**Kick-off: white open bookcase for living rooms**

Our furniture retailers want a white, floor-standing bookcase that looks light against a wall and holds real books. Customers complain that books topple in half-filled shelves, and that covers and empty holes spoil the look. We expect to sell 300 a year.

**Use**
- Every tier takes A4 books standing upright, in portrait or landscape format, with 20 mm above for fingers.
- Each tier carries 20 kg of books. Boards sag no more than 5 mm, even after years under load.
- Books in a part-filled tier stand without bookends.
- At least half of the bay area is open right through to the wall.
- The white surface is smooth. No fixing or unused hole shows on the front, on the sides or inside the bays.

**Place**
- Wall space is 1,350 mm wide. The front stands no more than 420 mm from the wall, with a skirting board up to 25 mm thick behind.
- Walls are masonry, or timber studs at 600 mm centres.
- Floors are up to 8 mm out of level and are wet-mopped. Rooms are heated and dry.

**Delivery**
- Two people with a stair trolley bring it in, in parts or standing upright, through a doorway 2,000 mm high and 800 mm wide.
- It weighs no more than 95 kg empty.

**Safety**
- Empty and not yet fixed to the wall, it withstands a forward pull of 50 N at 1,600 mm height.
- Once the owner has fixed it to the wall, it takes 150 N from a hand in any horizontal direction, up to 1,600 mm high.

**Cost**
- Works cost is no more than €400 each, packed, at this volume. There is no budget for dedicated tooling.

Materials, construction, processes and suppliers are open. Please come back with a layout, a parts list, an order of assembly and a check against each point above.

---

# White open bookcase: from brief to design

## What the books and hands ask for

I size each tier for 25 kg (250 N), a quarter above the brief. A4 plus finger room needs 317 mm clear height. Landscape books need 297 mm of depth.

The hard cases are long-term sag, a sideways push on a mostly open case, and tipping before the case is fixed to the wall.

## Five tiers in 1,800 mm

| Choice | Option | Result |
|---|---|---|
| Tiers | Six, at the full 2,000 mm doorway height | (2,000 − 50 − 60 − 125)/6 = 294 mm clear: too low |
| | **Five, 1,800 mm high** | 318 mm clear |
| Width | 1,350 mm, the full wall space | Shelves 1,290 long: three to a 2,440 x 1,220 sheet, plus offcuts |
| | **1,200 mm** | Shelves 1,140 long: six to a sheet |
| Construction | Flat pack with cams | Cam covers show in the bays |
| | **Glued, filled and sprayed whole** | Nothing shows; it ships as a full-size case |
| Backs | Full back | No open bays |
| | **Three part backs** | 63% of the bay area stays open |

The cost aim settles the width. Depth is 350 mm. A case 310 deep would hold the books, but would resist only about 60 N of forward pull, too near the 50 N asked.

## Dividers that hold books up

An upright divider lets the last book of a short row fall away from it. I lean each divider 13° away from the wide bay, so that books rest back on it. A 297 mm book leans on it by its own weight if it is thinner than 297 x tan 13° = 68.6 mm.

Upright dividers in line would make a stiffer column, but their grooves would meet back to back along the shelf. Leaning dividers push sideways with tan 13° = 0.23 of their upright load. If all leaned one way, every tier would rack the same way, so they alternate: right in tiers 1, 3 and 5, left in tiers 2 and 4.

Each divider's foot stands 100 mm from the case's middle and its head 173 mm. It has bevelled shoulders that bear flat on the boards, and an 8 x 6 mm tongue at each end. The tongues stand square to the bevel, so the grooves are plain upright slots. These stop 10 mm behind the divider's front, which hides them.

## How thick the boards must be

One 25 mm shelf alone, on hinged ends, would sag 5 x 250 x 1,140³ / (384 x 2,800 x 349 x 25³/12) = 3.8 mm when new. Creep in MDF may add twice as much again, which makes 3.8 x 3 x 20/25 = 9.1 mm under 20 kg. The dividers therefore have to pass load down to the bottom. With them, and with 18 mm shelves, I estimate 1.5 mm with stiff shelf ends and 4.9 mm with hinged ones, at 25 kg when new and still to be tested.

- **16 mm shelves:** two 6.5 mm back rebates leave a 3 mm ledge. At 25 mm the ledge is 12 mm.
- **18 mm shelves:** 82 kg, 323.6 mm tiers and the lower cost. After creep, though, hinged ends would give 4.9 x 3 x 20/25 = 11.8 mm under 20 kg.
- **30 mm shelves:** the case reaches about 96 kg and the tiers shrink to 314 mm. Both miss the brief.
- **25 mm shelves:** about 90 kg and 318 mm tiers. These are my choice. After creep, hinged ends then give 4.9 x 3 x (18/25)³ x 20/25 = 4.4 mm under 20 kg if the shelves alone set the sag. The top and bottom stay 30 mm, though, and share the load through the dividers: if all six boards sag alike, it is 4.9 x 3 x (4 x 18³ + 2 x 30³)/(4 x 25³ + 2 x 30³) x 20/25 = 7.8 mm. These sums leave out the boards' own weight: about 7 kg a shelf raises the 4.4 mm to 4.4 x 27/20 = 5.9 mm. All six boards weigh about 46 kg, or 9 kg a tier, which raises the 7.8 mm to 7.8 x 29/20 = 11.3 mm.

Sides, top and bottom are 30 mm. That leaves 9 mm of board behind the 21 mm holes for the 10 mm corner dowels.

## Stiffness without a full back

Three 6 mm backs, glued on all four edges, close the wide bays of the three middle tiers and act as shear panels. The top and bottom tiers stay open and rely on the frame's joints.

In the bottom tier, 150 N shared by two sides gives 150 x 318/4 = 11.9 Nm a joint. At a first-shelf end, with a 12.5 mm lever and three dowels, that is about 320 N a dowel, if the divider and the butt glue give no help. With 18 mm shelves and a 9 mm lever it would be about 450 N. This is the weakest joint in the case.

## Floor and wall

The plinth is a frame of 45 x 45 mm beech. It spans between four corner glides, so there is no middle foot to rock on. Its end rails reach 10 mm under the sides.

Each M8 glide turns in a tee nut whose flange takes the load: (90 + 125) x 9.81/4 = 527 N on 305 mm², or 1.7 MPa. Screwed out 10 mm, the 25 mm stud still fills the 11 mm nut.

Two steel angles on the top hold the case to the wall. They are 600 mm apart to suit studs, and slide back 30 mm to clear a skirting board. Holes bored for them in the works would suit only studs that line up, as the case has just 150 mm of sideways room in its wall space. The works therefore leave the top's upper face whole, and the owner's sheet says how to bore it:

- Find two neighbouring studs with a stud finder, and shift the case until each is at least 75 mm in from its side. On masonry, take 300 mm to each side of the middle, as the model shows.
- In line with each, bore 2.8 mm holes 30 and 60 mm from the top's rear edge. Tape on the drill marks 26 mm, which leaves 4 mm of board.

A 150 N pull at one side of the case loads the nearer bracket most: 150 x 1,600/1,826 x 900/600 = 197 N. At its slotted section that gives 197 x 24.5/(35.5 x 3²/6) = 91 MPa, well below the 235 MPa yield of the steel.

## Materials and processes at 300 a year

MDF wins over plywood on price, and its faces and rounded edges take lacquer without grain. Sawing, routing and boring need no dedicated tooling beyond shop-made boring jigs and a 13° wedge for the dividers.

| Piece | Material | Process | What it asks of the shape |
|---|---|---|---|
| 2 sides | MDF 30 | Sawn; routed and bored | All holes and rebates in the inner face |
| Top, bottom | MDF 30 | Routed; ends bored in a jig | Blind holes |
| 4 shelves | MDF 25 | Routed on both faces; ends bored | Upper and lower grooves apart |
| 5 dividers | MDF 18 | Ends sawn at a tilt; tongues routed on a wedge | Parallel bevels, one blank size |
| 3 backs | MDF 6 | Routed | One outline, turned over for the other hand |
| 4 plinth rails | Beech 45 x 45 | Cut, bored; long rails routed for tee nuts | One section |

Beech holds the tee nuts' prongs, which would split an MDF edge.

Bought parts are 12 dowels 10 x 50, 32 dowels 8 x 40, eight plinth screws 4 x 70, four glides, four tee nuts, two wall brackets with four screws 4 x 25, and two wall screws with plugs. In studs the wall screws go in without plugs. A stick-on load label and the owner's sheet are to be printed; neither is in the model yet.

## Order of assembly

1. Lay the left side flat, glue in its dowels, and stand the six boards on them.
2. Press on the right side and let the frame set square in a clamp.
3. Lay the frame on its front. Slide the dividers in from behind, then glue in the backs.
4. Dowel the plinth together; glue and screw it under the bottom.
5. Fill, sand, seal, prime, sand and spray.
6. Fit tee nuts and glides, stick the load label on the top, then pack with the brackets loose and the owner's sheet.

The dividers go in after the frame has set, with 0.2 mm of play, so only the dowel holes in the sides set the shelf heights.

## Check against the brief

| Target | Verdict |
|---|---|
| A4 upright plus 20 mm; landscape depth | Depth met: 343 mm in front of a back. Height to be tested under load: 318 mm is only 1 mm over the need, which a sagging board above may take up. If it does, the case must grow: 20 mm more height gives each tier 20/5 = 4 mm |
| 20 kg a tier, sag 5 mm after years | Not shown, and missed on hinged ends: 5.9 to 11.3 mm under 20 kg and the boards' own weight after creep. Before release, the stiffness of the dowelled ends and the sag that follows must be worked out, then tested. Above 5 mm, the shelves must change to a stiffer board, such as birch plywood |
| Books stand without bookends | Met in the wide bays for A4 books under 68 mm thick, or 48 mm in landscape format. Missed in the narrow bays, where the divider overhangs the books. A second board in each, leaning against the side, would hold them: five in 18 mm add 8 kg, too much, but in 6 mm only 8 x 6/18 = 3 kg, which makes 90 + 3 = 93 kg. Question to the buyer: are these boards welcome, or may these bays hold ornaments and lying books instead? |
| Half of the bay area open | Met: 63% |
| Smooth white, no fixings on front, sides or in bays | Met for fixings and holes. To be tested: whether the filled seams stay smooth |
| Wall space 1,350; 420 from wall | Met: 1,200; 375 over a 25 mm skirting |
| Masonry or studs at 600 | Met on both. Wherever the studs fall, a shift of the case brings two of them within 600 − 150/2 = 525 mm of its middle, and the owner bores the top to suit |
| Floor 8 mm out of level | Met: 10 mm of adjustment |
| Wet mopping | To be tested: MDF starts 50 mm up, lacquered beech 5 mm |
| Doorway 2,000 x 800 | Met standing upright: 1,800 x 350, with the brackets packed loose. Tilted 11° along its width on the trolley, it already reaches about 1,990 mm, so it needs a trolley that also rolls upright |
| 95 kg | To be weighed: about 90 kg, or 93 with boards in the narrow bays. From 90, just 5/90 = 6% more in MDF and lacquer would reach the limit |
| 50 N forward, not fixed | Met: 90 x 9.81 x 142.5/1,600 = 79 N |
| 150 N, fixed | Bracket steel met at 91 MPa, and at 113 MPa with the brackets 600/2 − 150/2 = 225 mm off centre (197 x 1,125/900 = 246 N). To be tested: the screws' grip in the top and the wall, the clamping in the slots, and a sideways push at the first shelf's ends |
| €400 | Not costed. Served by MDF, the sheet-saving width, one back outline and one divider blank. With no tooling budget, it must also pay for the shop-made jigs and wedge |

Trade-offs I accept:
- A tier packed solid with A4 books can weigh about 55 kg, so a label on the top's upper face and the owner's sheet both give the limit of 20 kg a tier. The case's shelves and joints must also hold 55 kg in every tier at once without breaking, which a load test has to show.
- The plinth is set in only 10 mm at the front, which gives little toe room. Each further 10 mm would cost 5.5 N of tipping resistance.
- The brackets stand 33 mm above the top and can be seen from across a room.
- The frame's corners are filled butt joints, so their seams depend on the filler under the lacquer.

Three points hold up the release of the model that follows:

1. Work out the stiffness of the dowelled ends and the sag that follows. Then weigh the case, and load it for sag, clear height and strength. Test the filled seams and the wet-mopped plinth too.
2. Settle the narrow bays with the buyer. The model has no second boards in them.
3. Cost the case against the €400.

design.py (build123d, millimetres) builds the pieces and their assembly, and ends with product, the parts list, where each made piece names the folder of its shop programs. Its other words: bodies: what moves as one, the first standing still; joins: how the copies of a body hold; order: each copy with the way it comes from, and how far; carries: the load of its use; yearly: how many are made in a year; spec: the ratings, loads, sizes and flows of such a product.

FILE: design.py
"""White lacquered bookcase: five fixed tiers, leaning dividers, three part backs, a recessed plinth."""
from collections import namedtuple
from math import cos, radians, sin, tan

from build123d import *


# Case: the top and bottom lie between the sides
WIDTH, DEPTH, HEIGHT = 1200, 350, 1800
FRAME = 30  # thickness of the sides, top and bottom
SHELF = 25  # thickness of the shelves, against sag after years under load
BOARD = 18  # thickness of the dividers
EASE = 1  # radius on the case's open edges and the plinth's corners, which holds the lacquer
SHELF_SETBACK, DIVIDER_SETBACK = 1, 4  # behind the frame's front
TIERS = 5  # numbered from 0 at the bottom; deck n is the floor of tier n
LEAN = 13  # of the dividers, from upright
FOOT_X = 100  # from the case's middle to a divider's foot

# A tongue on each end of a divider slides from behind into a stopped groove
TONGUE_W, TONGUE_H = 8, 6
TONGUE_STOP, TONGUE_R = 14, 8  # it starts this far behind the divider's front, with this radius
FIT = 0.2  # for glue: across the groove, and between the divider's shoulders and the decks

# Backs
BACKED = (1, 2, 3)  # the tiers whose wide bay is closed
BACK = 6  # thickness; glued into rebates, flush with the rear of the case
LAP = 6.5  # depth of rebates and grooves: a shelf with a back above and below keeps a ledge of 12
PLAY = 0.5  # round a back, filled before the lacquer

# Fluted dowels, with the depths of their holes in a face and in an edge
Dowel = namedtuple("Dowel", "d length chamfer face edge")
CORNER_DOWEL = Dowel(10, 50, 1.5, 21, 31)
DOWEL = Dowel(8, 40, 1, 18, 24)
FLUTE_R = 0.4
ROWS = (-128, 0, 128)  # 32 mm system

# Plinth
PLINTH_H = 45
END_INSET, FRONT_INSET = 20, 10  # the rear is set in like the front
RAIL = 45  # twice a tee nut's flange; the end rails reach under the sides
RAIL_DOWEL_PITCH, RAIL_DOWEL_Z = 20, 36  # side by side, above the glides' holes

# Levelling glides: a flat spanner under the plinth screws each out by up to 10
GLIDE_AF, GLIDE_H = 30, 5
STUD_D, STUD_PITCH, STUD_L = 8, 1.25, 25  # M8
NUT_H, NUT_FLANGE, NUT_T, NUT_BARREL = 11, 22, 1.5, 9.8  # M8 tee nut
NUT_HOLE, NUT_HOLE_DEPTH = NUT_BARREL, STUD_L + 2  # snug, so that the nut stays in when the case is carried
NUT_SEAT = NUT_FLANGE + 1  # the flange lies flush under the rail and takes the glide's load

# Wood screws
SCREW_D, SCREW_HEAD, CLEARANCE, PILOT = 4, 8, 4.5, 2.8
PLINTH_SCREW_L, BRACKET_SCREW_L = 70, 25
PILOT_DEPTH = 26
PLINTH_SCREW_X = (-480, -160, 160, 480)

# Anti-tip brackets and their wall fixings
BRACKET_L, BRACKET_H, BRACKET_W, BRACKET_T = 100, 33, 40, 3
BRACKET_X = (-300, 300)  # suits studs at 600
BRACKET_HOLES = (30, 60)  # from the case's rear
BRACKET_TRAVEL = 30  # each slides back this far in its slot, to reach the wall over a skirting board
WALL_HOLE_D, WALL_HOLE_Z = 5.5, 26  # a driver clears the top
WALL_SCREW_D, WALL_SCREW_L = 5, 50
PLUG_D, PLUG_BORE, PLUG_L = 8, 4, 40

SLOPE = tan(radians(LEAN))
REAR = DEPTH / 2
SPAN = WIDTH - 2 * FRAME
CASE_Z = GLIDE_H + PLINTH_H
CASE_H = HEIGHT - CASE_Z
TIER = (CASE_H - 2 * FRAME - (TIERS - 1) * SHELF) / TIERS
PITCH = TIER + SHELF
PLINTH_L, PLINTH_D = WIDTH - 2 * END_INSET, DEPTH - 2 * FRONT_INSET
SHORT_RAIL_L = PLINTH_D - 2 * RAIL
LONG_RAIL_Y = (PLINTH_D - RAIL) / 2
SHORT_RAIL_X = (-(PLINTH_L - RAIL) / 2, (PLINTH_L - RAIL) / 2)
RAIL_DOWEL_X = (-RAIL_DOWEL_PITCH / 2, RAIL_DOWEL_PITCH / 2)
PLINTH_SCREWS = [(x, y) for x in PLINTH_SCREW_X for y in (-LONG_RAIL_Y, LONG_RAIL_Y)]
BRACKET_SCREWS = [(x, REAR - y) for x in BRACKET_X for y in BRACKET_HOLES]
WALL_SPOTS = [Location((x, REAR, HEIGHT + WALL_HOLE_Z), (90, 0, 0)) for x in BRACKET_X]
GROOVE_W = TONGUE_W + FIT
TONGUE_FRONT = DIVIDER_SETBACK + TONGUE_STOP - REAR
ON_FLOOR, HANGING = (Align.CENTER, Align.CENTER, Align.MIN), (Align.CENTER, Align.CENTER, Align.MAX)

# Bottom, shelves and top: thickness, setback, end dowel, and height of the underside in the case
Deck = namedtuple("Deck", "thick setback dowel z")
DECKS = [Deck(FRAME, 0, CORNER_DOWEL, 0),
         *[Deck(SHELF, SHELF_SETBACK, DOWEL, FRAME + TIER + n * PITCH) for n in range(TIERS - 1)],
         Deck(FRAME, 0, CORNER_DOWEL, CASE_H - FRAME)]


def way(tier):
    """1 where the divider stands and leans to the right, -1 to the left."""
    return (-1) ** tier


def divider_x(tier, z):
    """The divider's mid-plane at z above the tier's floor."""
    return way(tier) * (FOOT_X + z * SLOPE)


def deck_rebate(tier, head):
    """From and to in x: the rebate for a back's upper or lower edge, from the deck's end into the divider's groove."""
    return sorted((-way(tier) * SPAN / 2, divider_x(tier, head * TIER)))


def side_rebates(hand):
    """From and to along the left (-1) or right (1) side: the rebates for the backs' upright edges."""
    reach = TIER / 2 + LAP
    middles = [(tier - TIERS // 2) * PITCH for tier in BACKED if way(tier) == -hand]
    return [(x - reach, x + reach) for x in middles]


def side_holes(dowel):
    """The holes for one size of dowel in a side's inner face."""
    return [(deck.z + (deck.thick - CASE_H) / 2, y) for deck in DECKS if deck.dowel == dowel for y in ROWS]


def divider_ends(hand):
    """The two shoulders of a divider that lies flat, each with its origin in the mid-plane."""
    up = Vector(hand * cos(radians(LEAN)), 0, sin(radians(LEAN)))
    middle = Vector(TIER / 2 / up.X, 0, 0) - up * FIT / 2
    return [Plane(middle * end, x_dir=(0, 1, 0), z_dir=up * end) for end in (-1, 1)]


def back_outline():
    """A back for a divider on the right, from the case's middle and the tier's floor."""
    low, high, left = PLAY - LAP, TIER + LAP - PLAY, PLAY - LAP - SPAN / 2
    short = (BOARD / 2 - LAP + PLAY) / cos(radians(LEAN))
    return [(left, low), (divider_x(0, low) - short, low), (divider_x(0, high) - short, high), (left, high)]


def side(hand):
    """Lies flat, inner face up."""
    with BuildPart() as panel:
        Box(CASE_H, DEPTH, FRAME, align=ON_FLOOR)
        fillet(edges().group_by(Axis.Z)[0] + edges().filter_by(Axis.Z), EASE)
        with BuildSketch(Plane.YZ):  # the inner edges are eased between the top and the bottom only
            with Locations((0, FRAME)):
                Rectangle(DEPTH, 2 * EASE)
            with Locations((0, FRAME / 2)):
                RectangleRounded(DEPTH, FRAME, EASE, mode=Mode.SUBTRACT)
        extrude(amount=CASE_H / 2 - FRAME, both=True, mode=Mode.SUBTRACT)
        with BuildSketch(Plane.XY.offset(FRAME)):
            for x0, x1 in side_rebates(hand):
                with Locations(((x0 + x1) / 2, REAR)):
                    Rectangle(x1 - x0, 2 * BACK)
                with Locations((x0 + LAP / 2, REAR - BACK), (x1 - LAP / 2, REAR - BACK)):
                    Circle(LAP / 2)  # the corners' reliefs lie behind the shelves' ends
        extrude(amount=-LAP, mode=Mode.SUBTRACT)
        for dowel in (CORNER_DOWEL, DOWEL):
            with Locations(Plane.XY.offset(FRAME)), Locations(*side_holes(dowel)):
                Hole(dowel.d / 2, dowel.face)
    return panel.part


def deck_panel(level):
    """The bottom, a shelf or the top: bored at its ends, and grooved and rebated on each face that looks into a tier."""
    thick, setback, dowel, _ = DECKS[level]
    with BuildPart() as panel:
        with BuildSketch(Plane.YZ), Locations((setback / 2, thick / 2)):
            RectangleRounded(DEPTH - setback, thick, EASE)
        extrude(amount=SPAN / 2, both=True)
        for end in (-1, 1):
            with Locations(*[Location((end * SPAN / 2, y, thick / 2), (0, end * 90, 0)) for y in ROWS]):
                Hole(dowel.d / 2, dowel.edge)
        for tier, head, z in ((level, False, thick), (level - 1, True, 0)):
            if 0 <= tier < TIERS:
                with BuildSketch(Plane.XY.offset(z)):
                    with Locations((divider_x(tier, head * TIER), REAR)):
                        SlotCenterToCenter(2 * (REAR - TONGUE_FRONT), GROOVE_W, rotation=90)
                    if tier in BACKED:
                        x0, x1 = deck_rebate(tier, head)
                        with Locations(((x0 + x1) / 2, REAR)):
                            Rectangle(x1 - x0, 2 * BACK)
                extrude(amount=LAP, both=True, mode=Mode.SUBTRACT)
    return panel.part


def divider(hand, rebated):
    """Lies flat, with the face that looks into the wide bay up."""
    with BuildPart() as panel:
        with BuildSketch(Plane.YZ), Locations((DIVIDER_SETBACK / 2, 0)):
            RectangleRounded(DEPTH - DIVIDER_SETBACK, BOARD, EASE)
        extrude(amount=TIER, both=True)
        for shoulder in divider_ends(hand):
            split(bisect_by=shoulder, keep=Keep.BOTTOM)
            with BuildSketch(Plane(shoulder.origin, x_dir=shoulder.x_dir, z_dir=-shoulder.y_dir)):
                with Locations((TONGUE_FRONT, 0)):
                    Rectangle(REAR - TONGUE_FRONT, TONGUE_H, align=Align.MIN)
                with Locations((TONGUE_FRONT, TONGUE_R)):
                    Circle(TONGUE_R, mode=Mode.SUBTRACT)
            extrude(amount=TONGUE_W / 2, both=True)
        if rebated:
            with Locations((0, REAR, BOARD / 2)):
                Box(2 * TIER, 2 * BACK, 2 * LAP, mode=Mode.SUBTRACT)
    return panel.part


def make_left_side():
    return side(-1)


def make_right_side():
    return side(1)


def make_bottom():
    with BuildPart() as bottom:
        add(deck_panel(0))
        with Locations(*[Location((x, y, 0), (180, 0, 0)) for x, y in PLINTH_SCREWS]):
            Hole(PILOT / 2, PILOT_DEPTH)
    return bottom.part


def make_first_shelf():
    return deck_panel(1)


def make_second_shelf():
    return deck_panel(2)


def make_third_shelf():
    return deck_panel(3)


def make_fourth_shelf():
    return deck_panel(4)


def make_top():
    """As fixed to the wall: the works leave the upper face whole, and the owner bores it for the brackets."""
    with BuildPart() as top:
        add(deck_panel(TIERS))
        with Locations(*[(x, y, FRAME) for x, y in BRACKET_SCREWS]):
            Hole(PILOT / 2, PILOT_DEPTH)
    return top.part


def make_open_divider():
    return divider(1, rebated=False)


def make_left_divider():
    return divider(-1, rebated=True)


def make_right_divider():
    return divider(1, rebated=True)


def make_back():
    with BuildPart() as back:
        with BuildSketch():
            Polygon(*back_outline(), align=None)
        extrude(amount=BACK / 2, both=True)
    return back.part


def make_long_rail():
    """The front or the rear rail of the plinth, with its inner face toward +y."""
    with BuildPart() as rail:
        Box(PLINTH_L, RAIL, PLINTH_H, align=ON_FLOOR)
        fillet(edges().filter_by(Axis.Z).group_by(Axis.Y)[0], EASE)
        with Locations(*[Location((x + dx, RAIL / 2, RAIL_DOWEL_Z), (-90, 0, 0)) for x in SHORT_RAIL_X for dx in RAIL_DOWEL_X]):
            Hole(DOWEL.d / 2, DOWEL.face)
        with Locations(*[Location((x, 0, 0), (180, 0, 0)) for x in PLINTH_SCREW_X]):
            CounterSinkHole(CLEARANCE / 2, SCREW_HEAD / 2, counter_sink_angle=90)
        with Locations(*[Location((x, 0, 0), (180, 0, 0)) for x in SHORT_RAIL_X]):
            CounterBoreHole(NUT_HOLE / 2, NUT_SEAT / 2, NUT_T, NUT_HOLE_DEPTH)
    return rail.part


def make_short_rail():
    with BuildPart() as rail:
        Box(RAIL, SHORT_RAIL_L, PLINTH_H, align=ON_FLOOR)
        for end in (-1, 1):
            with Locations(*[Location((x, end * SHORT_RAIL_L / 2, RAIL_DOWEL_Z), (-end * 90, 0, 0)) for x in RAIL_DOWEL_X]):
                Hole(DOWEL.d / 2, DOWEL.edge)
    return rail.part


def make_dowel(size):
    """Bought: a beech dowel with glue flutes."""
    with BuildPart() as dowel:
        Cylinder(size.d / 2, size.length)
        chamfer(edges().filter_by(GeomType.CIRCLE), size.chamfer)
        with BuildSketch(), PolarLocations(size.d / 2, 2 * size.d, start_angle=90 / size.d):
            Circle(FLUTE_R)
        extrude(amount=size.length, both=True, mode=Mode.SUBTRACT)
    return dowel.part


def make_plinth_screw():
    """Bought: a countersunk wood screw."""
    r, head, length = SCREW_D / 2, SCREW_HEAD / 2, PLINTH_SCREW_L
    with BuildPart() as screw:
        with BuildSketch(Plane.XZ):
            Polygon((0, 0), (0, -length), (0.15, -length), (r, 1.2 * SCREW_D - length), (r, r - head), (head, 0), align=None)
        revolve(axis=Axis.Z)
    return screw.part


def make_flange_screw(d, length):
    """Bought: a wood screw with a washer head, 2.5 d across."""
    with BuildPart() as screw:
        Cylinder(d, 0.7 * d, align=ON_FLOOR)
        fillet(edges().sort_by(Axis.Z)[-1], 0.4 * d)
        with BuildSketch(Plane.XZ):
            Polygon((0, 1), (0, -length), (0.15, -length), (d / 2, 1.2 * d - length), (d / 2, 0), (1.25 * d, 0), (1.25 * d, 1), align=None)
        revolve(axis=Axis.Z)
    return screw.part


def make_glide():
    """Bought: a steel stud in a low hexagonal nylon pad, which is screwed right in."""
    with BuildPart() as glide:
        with BuildSketch():
            RegularPolygon(GLIDE_AF / 2, 6, major_radius=False)
        extrude(amount=-GLIDE_H)
        chamfer(edges().group_by(Axis.Z)[0], 0.5)
        Cylinder(STUD_D / 2, STUD_L, align=ON_FLOOR)
        chamfer(edges().sort_by(Axis.Z)[-1], 0.6 * STUD_PITCH)
    return glide.part


def make_tee_nut():
    """Bought: a pressed steel nut that is driven in until its flange seats on z = 0."""
    with BuildPart() as nut:
        Cylinder(NUT_FLANGE / 2, NUT_T, align=ON_FLOOR)  # its four prongs, buried in the wood, are not drawn
        with Locations((0, 0, NUT_T)):
            Cylinder(NUT_BARREL / 2, NUT_H, align=HANGING)
            Hole(STUD_D / 2)
    return nut.part


def make_wall_bracket():
    """Bought: a slotted steel angle, with its heel on the origin."""
    first, last = BRACKET_HOLES[0], BRACKET_HOLES[-1] + BRACKET_TRAVEL
    with BuildPart() as bracket:
        with BuildSketch(Plane.YZ) as section:
            Polygon((0, 0), (0, BRACKET_H), (-BRACKET_T, BRACKET_H), (-BRACKET_T, BRACKET_T), (-BRACKET_L, BRACKET_T), (-BRACKET_L, 0), align=None)
            heel, throat = section.vertices().sort_by_distance((0, 0, 0))[:2]
            fillet(heel, 2 * BRACKET_T)
            fillet(throat, BRACKET_T)
        extrude(amount=BRACKET_W / 2, both=True)
        with BuildSketch(), Locations((0, -(first + last) / 2)):
            SlotCenterToCenter(last - first, CLEARANCE, rotation=90)
        extrude(amount=BRACKET_T, mode=Mode.SUBTRACT)
        with Locations(Location((0, 0, WALL_HOLE_Z), (90, 0, 0))):
            Hole(WALL_HOLE_D / 2)
    return bracket.part


def make_wall_plug():
    """Bought: a nylon expansion plug."""
    with BuildPart() as plug:
        Cylinder(PLUG_D / 2, PLUG_L, align=HANGING)
        chamfer(edges().sort_by(Axis.Z)[0], 1)
        Hole(PLUG_BORE / 2)
    return plug.part


def floor_z(tier):
    return CASE_Z + FRAME + tier * PITCH


def divider_place(tier):
    return Location((divider_x(tier, TIER / 2), 0, floor_z(tier) + TIER / 2), (0, way(tier) * (LEAN - 90), 0))


def back_place(tier):
    return Pos(0, REAR - BACK / 2, floor_z(tier)) * Rot(Z=90 - 90 * way(tier)) * Rot(X=90)


def dowel_place(size, joint, turn):
    """A dowel lies midway in its two holes; turn points it into the board that is bored in its edge."""
    return Location(joint, turn) * Pos(Z=(size.edge - size.face) / 2)


DECK_NAMES = ["Bottom-1", "First shelf-1", "Second shelf-1", "Third shelf-1", "Fourth shelf-1", "Top-1"]
DIVIDER_NAMES = ["Open divider-1", "Left divider-1", "Right divider-1", "Left divider-2", "Open divider-2"]
SIDE_NAMES = {-1: "Left side-1", 1: "Right side-1"}
RAIL_NAMES = {-1: "Front rail-1", 1: "Rear rail-1"}

# Every dowel: its place, the board that is bored in its face, and the one that is bored in its edge
DOWELS = {"Corner dowel": [], "Dowel": []}
for hand in (-1, 1):
    for deck, name in zip(DECKS, DECK_NAMES):
        DOWELS["Dowel" if deck.dowel == DOWEL else "Corner dowel"] += [
            (dowel_place(deck.dowel, (hand * SPAN / 2, y, CASE_Z + deck.z + deck.thick / 2), (0, -hand * 90, 0)), SIDE_NAMES[hand], name) for y in ROWS]
    for n, x in enumerate(SHORT_RAIL_X, 1):
        DOWELS["Dowel"] += [
            (dowel_place(DOWEL, (x + dx, hand * SHORT_RAIL_L / 2, GLIDE_H + RAIL_DOWEL_Z), (hand * 90, 0, 0)), RAIL_NAMES[hand], f"Short rail-{n}")
            for dx in RAIL_DOWEL_X]
DOWELLED = {f"{kind}-{n}": boards for kind, dowels in DOWELS.items() for n, (_, *boards) in enumerate(dowels, 1)}
GLIDES = [(x, hand * LONG_RAIL_Y, name) for hand, name in RAIL_NAMES.items() for x in SHORT_RAIL_X]

if __name__ == "__main__":
    open_divider, left_divider, back = make_open_divider(), make_left_divider(), make_back()
    long_rail, short_rail = make_long_rail(), make_short_rail()
    corner_dowel, dowel, plinth_screw = make_dowel(CORNER_DOWEL), make_dowel(DOWEL), make_plinth_screw()
    bracket_screw, wall_screw = make_flange_screw(SCREW_D, BRACKET_SCREW_L), make_flange_screw(WALL_SCREW_D, WALL_SCREW_L)
    tee_nut, glide, bracket, plug = make_tee_nut(), make_glide(), make_wall_bracket(), make_wall_plug()
    assembly = Compound(children=[
        Location((-WIDTH / 2, 0, CASE_Z + CASE_H / 2), (0, 90, 0)) * make_left_side(),  # Left side-1
        Location((WIDTH / 2, 0, CASE_Z + CASE_H / 2), (0, -90, 0)) * make_right_side(),  # Right side-1
        Location((0, 0, CASE_Z)) * make_bottom(),  # Bottom-1
        Location((0, 0, CASE_Z + DECKS[1].z)) * make_first_shelf(),  # First shelf-1
        Location((0, 0, CASE_Z + DECKS[2].z)) * make_second_shelf(),  # Second shelf-1
        Location((0, 0, CASE_Z + DECKS[3].z)) * make_third_shelf(),  # Third shelf-1
        Location((0, 0, CASE_Z + DECKS[4].z)) * make_fourth_shelf(),  # Fourth shelf-1
        Location((0, 0, HEIGHT - FRAME)) * make_top(),  # Top-1
        *[divider_place(tier) * open_divider for tier in (0, 4)],  # Open divider
        *[divider_place(tier) * left_divider for tier in (1, 3)],  # Left divider
        divider_place(2) * make_right_divider(),  # Right divider-1
        *[back_place(tier) * back for tier in BACKED],  # Back
        Location((0, -LONG_RAIL_Y, GLIDE_H)) * long_rail,  # Front rail-1
        Location((0, LONG_RAIL_Y, GLIDE_H), (0, 0, 180)) * long_rail,  # Rear rail-1
        *[Location((x, 0, GLIDE_H)) * short_rail for x in SHORT_RAIL_X],  # Short rail
        *[place * corner_dowel for place, *_ in DOWELS["Corner dowel"]],  # Corner dowel
        *[place * dowel for place, *_ in DOWELS["Dowel"]],  # Dowel
        *[Location((x, y, GLIDE_H), (180, 0, 0)) * plinth_screw for x, y in PLINTH_SCREWS],  # Plinth screw
        *[Location((x, y, GLIDE_H + NUT_T), (180, 0, 0)) * tee_nut for x, y, _ in GLIDES],  # Tee nut
        *[Location((x, y, GLIDE_H)) * glide for x, y, _ in GLIDES],  # Glide
        *[Location((x, REAR, HEIGHT)) * bracket for x in BRACKET_X],  # Wall bracket
        *[Location((x, y, HEIGHT + BRACKET_T)) * bracket_screw for x, y in BRACKET_SCREWS],  # Bracket screw
        *[spot * plug for spot in WALL_SPOTS],  # Wall plug
        *[spot * Pos(Z=BRACKET_T) * wall_screw for spot in WALL_SPOTS],  # Wall screw
    ])


def copies(name, items):
    return [f"{name}-{n + 1}" for n in range(len(items))]

def dowels_in(board):
    return [name for name, boards in DOWELLED.items() if board in boards]


def put(names, come_from, travel=80):
    return {"put": names, "from": come_from, "travel": travel}


def lacquered(name, material):
    return {"folder": name.lower().replace(" ", "_"), "material": material, "finish": "white paint"}


def thread(d, pitch, z0, z1, male=True):
    return {"male": male, "d": d, "pitch": pitch, "from": [0, 0, z0], "to": [0, 0, z1]}


def bought_screw(d, length, pitch):
    return {"bought": f"washer-head wood screw {d} x {length}", "material": "zinc steel", "finish": "zinc steel", "threads": [thread(d, -pitch, 0, -length)]}


def bought_dowel(size):
    return {"bought": f"wood dowel {size.d} x {size.length}, beech, fluted", "material": "beech", "finish": "beech"}


ABOVE, BELOW, FRONT, BEHIND, RIGHT = [0, 0, 1], [0, 0, -1], [0, -1, 0], [0, 1, 0], [1, 0, 0]
BACK_NAMES, SHORT_RAIL_NAMES = copies("Back", BACKED), copies("Short rail", SHORT_RAIL_X)
PLUG_NAMES, WALL_SCREW_NAMES = copies("Wall plug", BRACKET_X), copies("Wall screw", BRACKET_X)
PANELS = ["Left side", "Right side", "Bottom", "First shelf", "Second shelf", "Third shelf", "Fourth shelf", "Top",
          "Open divider", "Left divider", "Right divider", "Back"]

glued = [(name, board) for name, boards in DOWELLED.items() for board in boards]
glued += sorted({tuple(boards) for boards in DOWELLED.values()})
glued += [(name, board) for tier, name in zip(BACKED, BACK_NAMES)
          for board in (SIDE_NAMES[-way(tier)], DIVIDER_NAMES[tier], *DECK_NAMES[tier:tier + 2])]
glued += [(name, deck) for tier, name in enumerate(DIVIDER_NAMES) for deck in DECK_NAMES[tier:tier + 2]]
glued += [(name, "Bottom-1") for name in (*RAIL_NAMES.values(), *SHORT_RAIL_NAMES)]

case = [
    # The left side lies on the bench, and each deck stands on end on its own three dowels
    {"put": ["Left side-1"]},
    put(dowels_in("Left side-1"), RIGHT),
    *[put([name], RIGHT) for name in DECK_NAMES],
    # The right side is pressed on, and the frame sets square in the case clamp
    put(dowels_in("Right side-1"), RIGHT),
    put(["Right side-1"], RIGHT),
    # The frame lies on its front, and takes the dividers and the backs one at a time
    *[put([name], BEHIND, DEPTH + 10) for name in DIVIDER_NAMES],
    *[put([name], BEHIND) for name in BACK_NAMES],
    {"group": "plinth", "steps": [{"put": ["Rear rail-1"]}] + [
        put(names, FRONT) for names in (dowels_in("Rear rail-1"), SHORT_RAIL_NAMES, dowels_in("Front rail-1"), ["Front rail-1"])]},
    put(["@plinth"], BELOW),
    put(copies("Plinth screw", PLINTH_SCREWS), BELOW),
]
order = [
    {"group": "case", "steps": case},
    {"put": ["@case"], "finish": "glued bare; then fill the seams, sand, seal the cut edges, prime, sand and spray the topcoat"},
    put(copies("Tee nut", GLIDES), BELOW),
    put(copies("Glide", GLIDES), BELOW),
    # The case stands on its glides. The owner levels it, bores the top for the brackets, sets the plugs in the wall,
    # slides the brackets back to them and tightens all screws
    put(copies("Wall bracket", BRACKET_X), ABOVE),
    put(copies("Bracket screw", BRACKET_SCREWS), ABOVE),
    put(PLUG_NAMES, BEHIND),
    put(WALL_SCREW_NAMES, FRONT),
]

product = {
    "name": "Bookcase with leaning dividers",
    "yearly": 300,
    "pieces": {
        **{name: lacquered(name, "MDF") for name in PANELS},
        **{name: lacquered("Long rail", "beech") for name in ("Front rail", "Rear rail")},
        "Short rail": lacquered("Short rail", "beech"),
        "Corner dowel": bought_dowel(CORNER_DOWEL),
        "Dowel": bought_dowel(DOWEL),
        "Plinth screw": {"bought": f"WOOD {SCREW_D}x{PLINTH_SCREW_L}"},
        "Tee nut": {"bought": f"tee nut M{STUD_D} x {NUT_H}, four prongs, steel", "material": "mild steel", "finish": "zinc steel", "grams": 6.1,
                    "threads": [thread(STUD_D, STUD_PITCH, NUT_T - NUT_H, NUT_T, male=False)]},
        "Glide": {"bought": f"levelling glide M{STUD_D} x {STUD_L}, hexagonal nylon pad {GLIDE_AF} x {GLIDE_H}, 150 kg", "material": "zinc steel",
                  "finish": "black plastic", "grams": 17, "threads": [thread(STUD_D, STUD_PITCH, 0, STUD_L)]},
        "Wall bracket": {"bought": f"slotted anti-tip angle bracket {BRACKET_L} x {BRACKET_H} x {BRACKET_W} x {BRACKET_T}", "material": "mild steel S235", "finish": "white paint"},
        "Bracket screw": bought_screw(SCREW_D, BRACKET_SCREW_L, 1.8),
        "Wall screw": bought_screw(WALL_SCREW_D, WALL_SCREW_L, 2.2),
        "Wall plug": {"bought": f"nylon wall plug {PLUG_D} x {PLUG_L}", "material": "PA6", "finish": "grey plastic"},
    },
    "bodies": {"case": []},
    "joins": [[a, b, "glue"] for a, b in glued] + [[f"Tee nut-{n}", rail, "press"] for n, (*_, rail) in enumerate(GLIDES, 1)],
    "order": order,
    "carries": [{"on": [name], "newtons": 250} for name in DECK_NAMES[:TIERS]],  # 25 kg of books a tier
    "spec": {
        "size": [WIDTH, DEPTH + WALL_SCREW_L - BRACKET_T, HEIGHT + BRACKET_H],  # over the brackets and wall screws
        "grams": 90000,
        "loads": [  # a hand's full force: on a side, on a back, and held by one bracket
            {"on": "Left side-1", "newtons": 200, "way": [1, 0, 0], "at": [-WIDTH / 2, 0, floor_z(4) + TIER / 2]},
            {"on": "Back-2", "newtons": 200, "way": BEHIND, "at": [(FOOT_X - SPAN / 2) / 2, REAR - BACK, floor_z(2) + TIER / 2]},
            {"on": "Wall bracket-1", "newtons": 200, "way": BEHIND, "at": [BRACKET_X[0], REAR - BRACKET_T, HEIGHT + WALL_HOLE_Z]},
        ],
    },
}
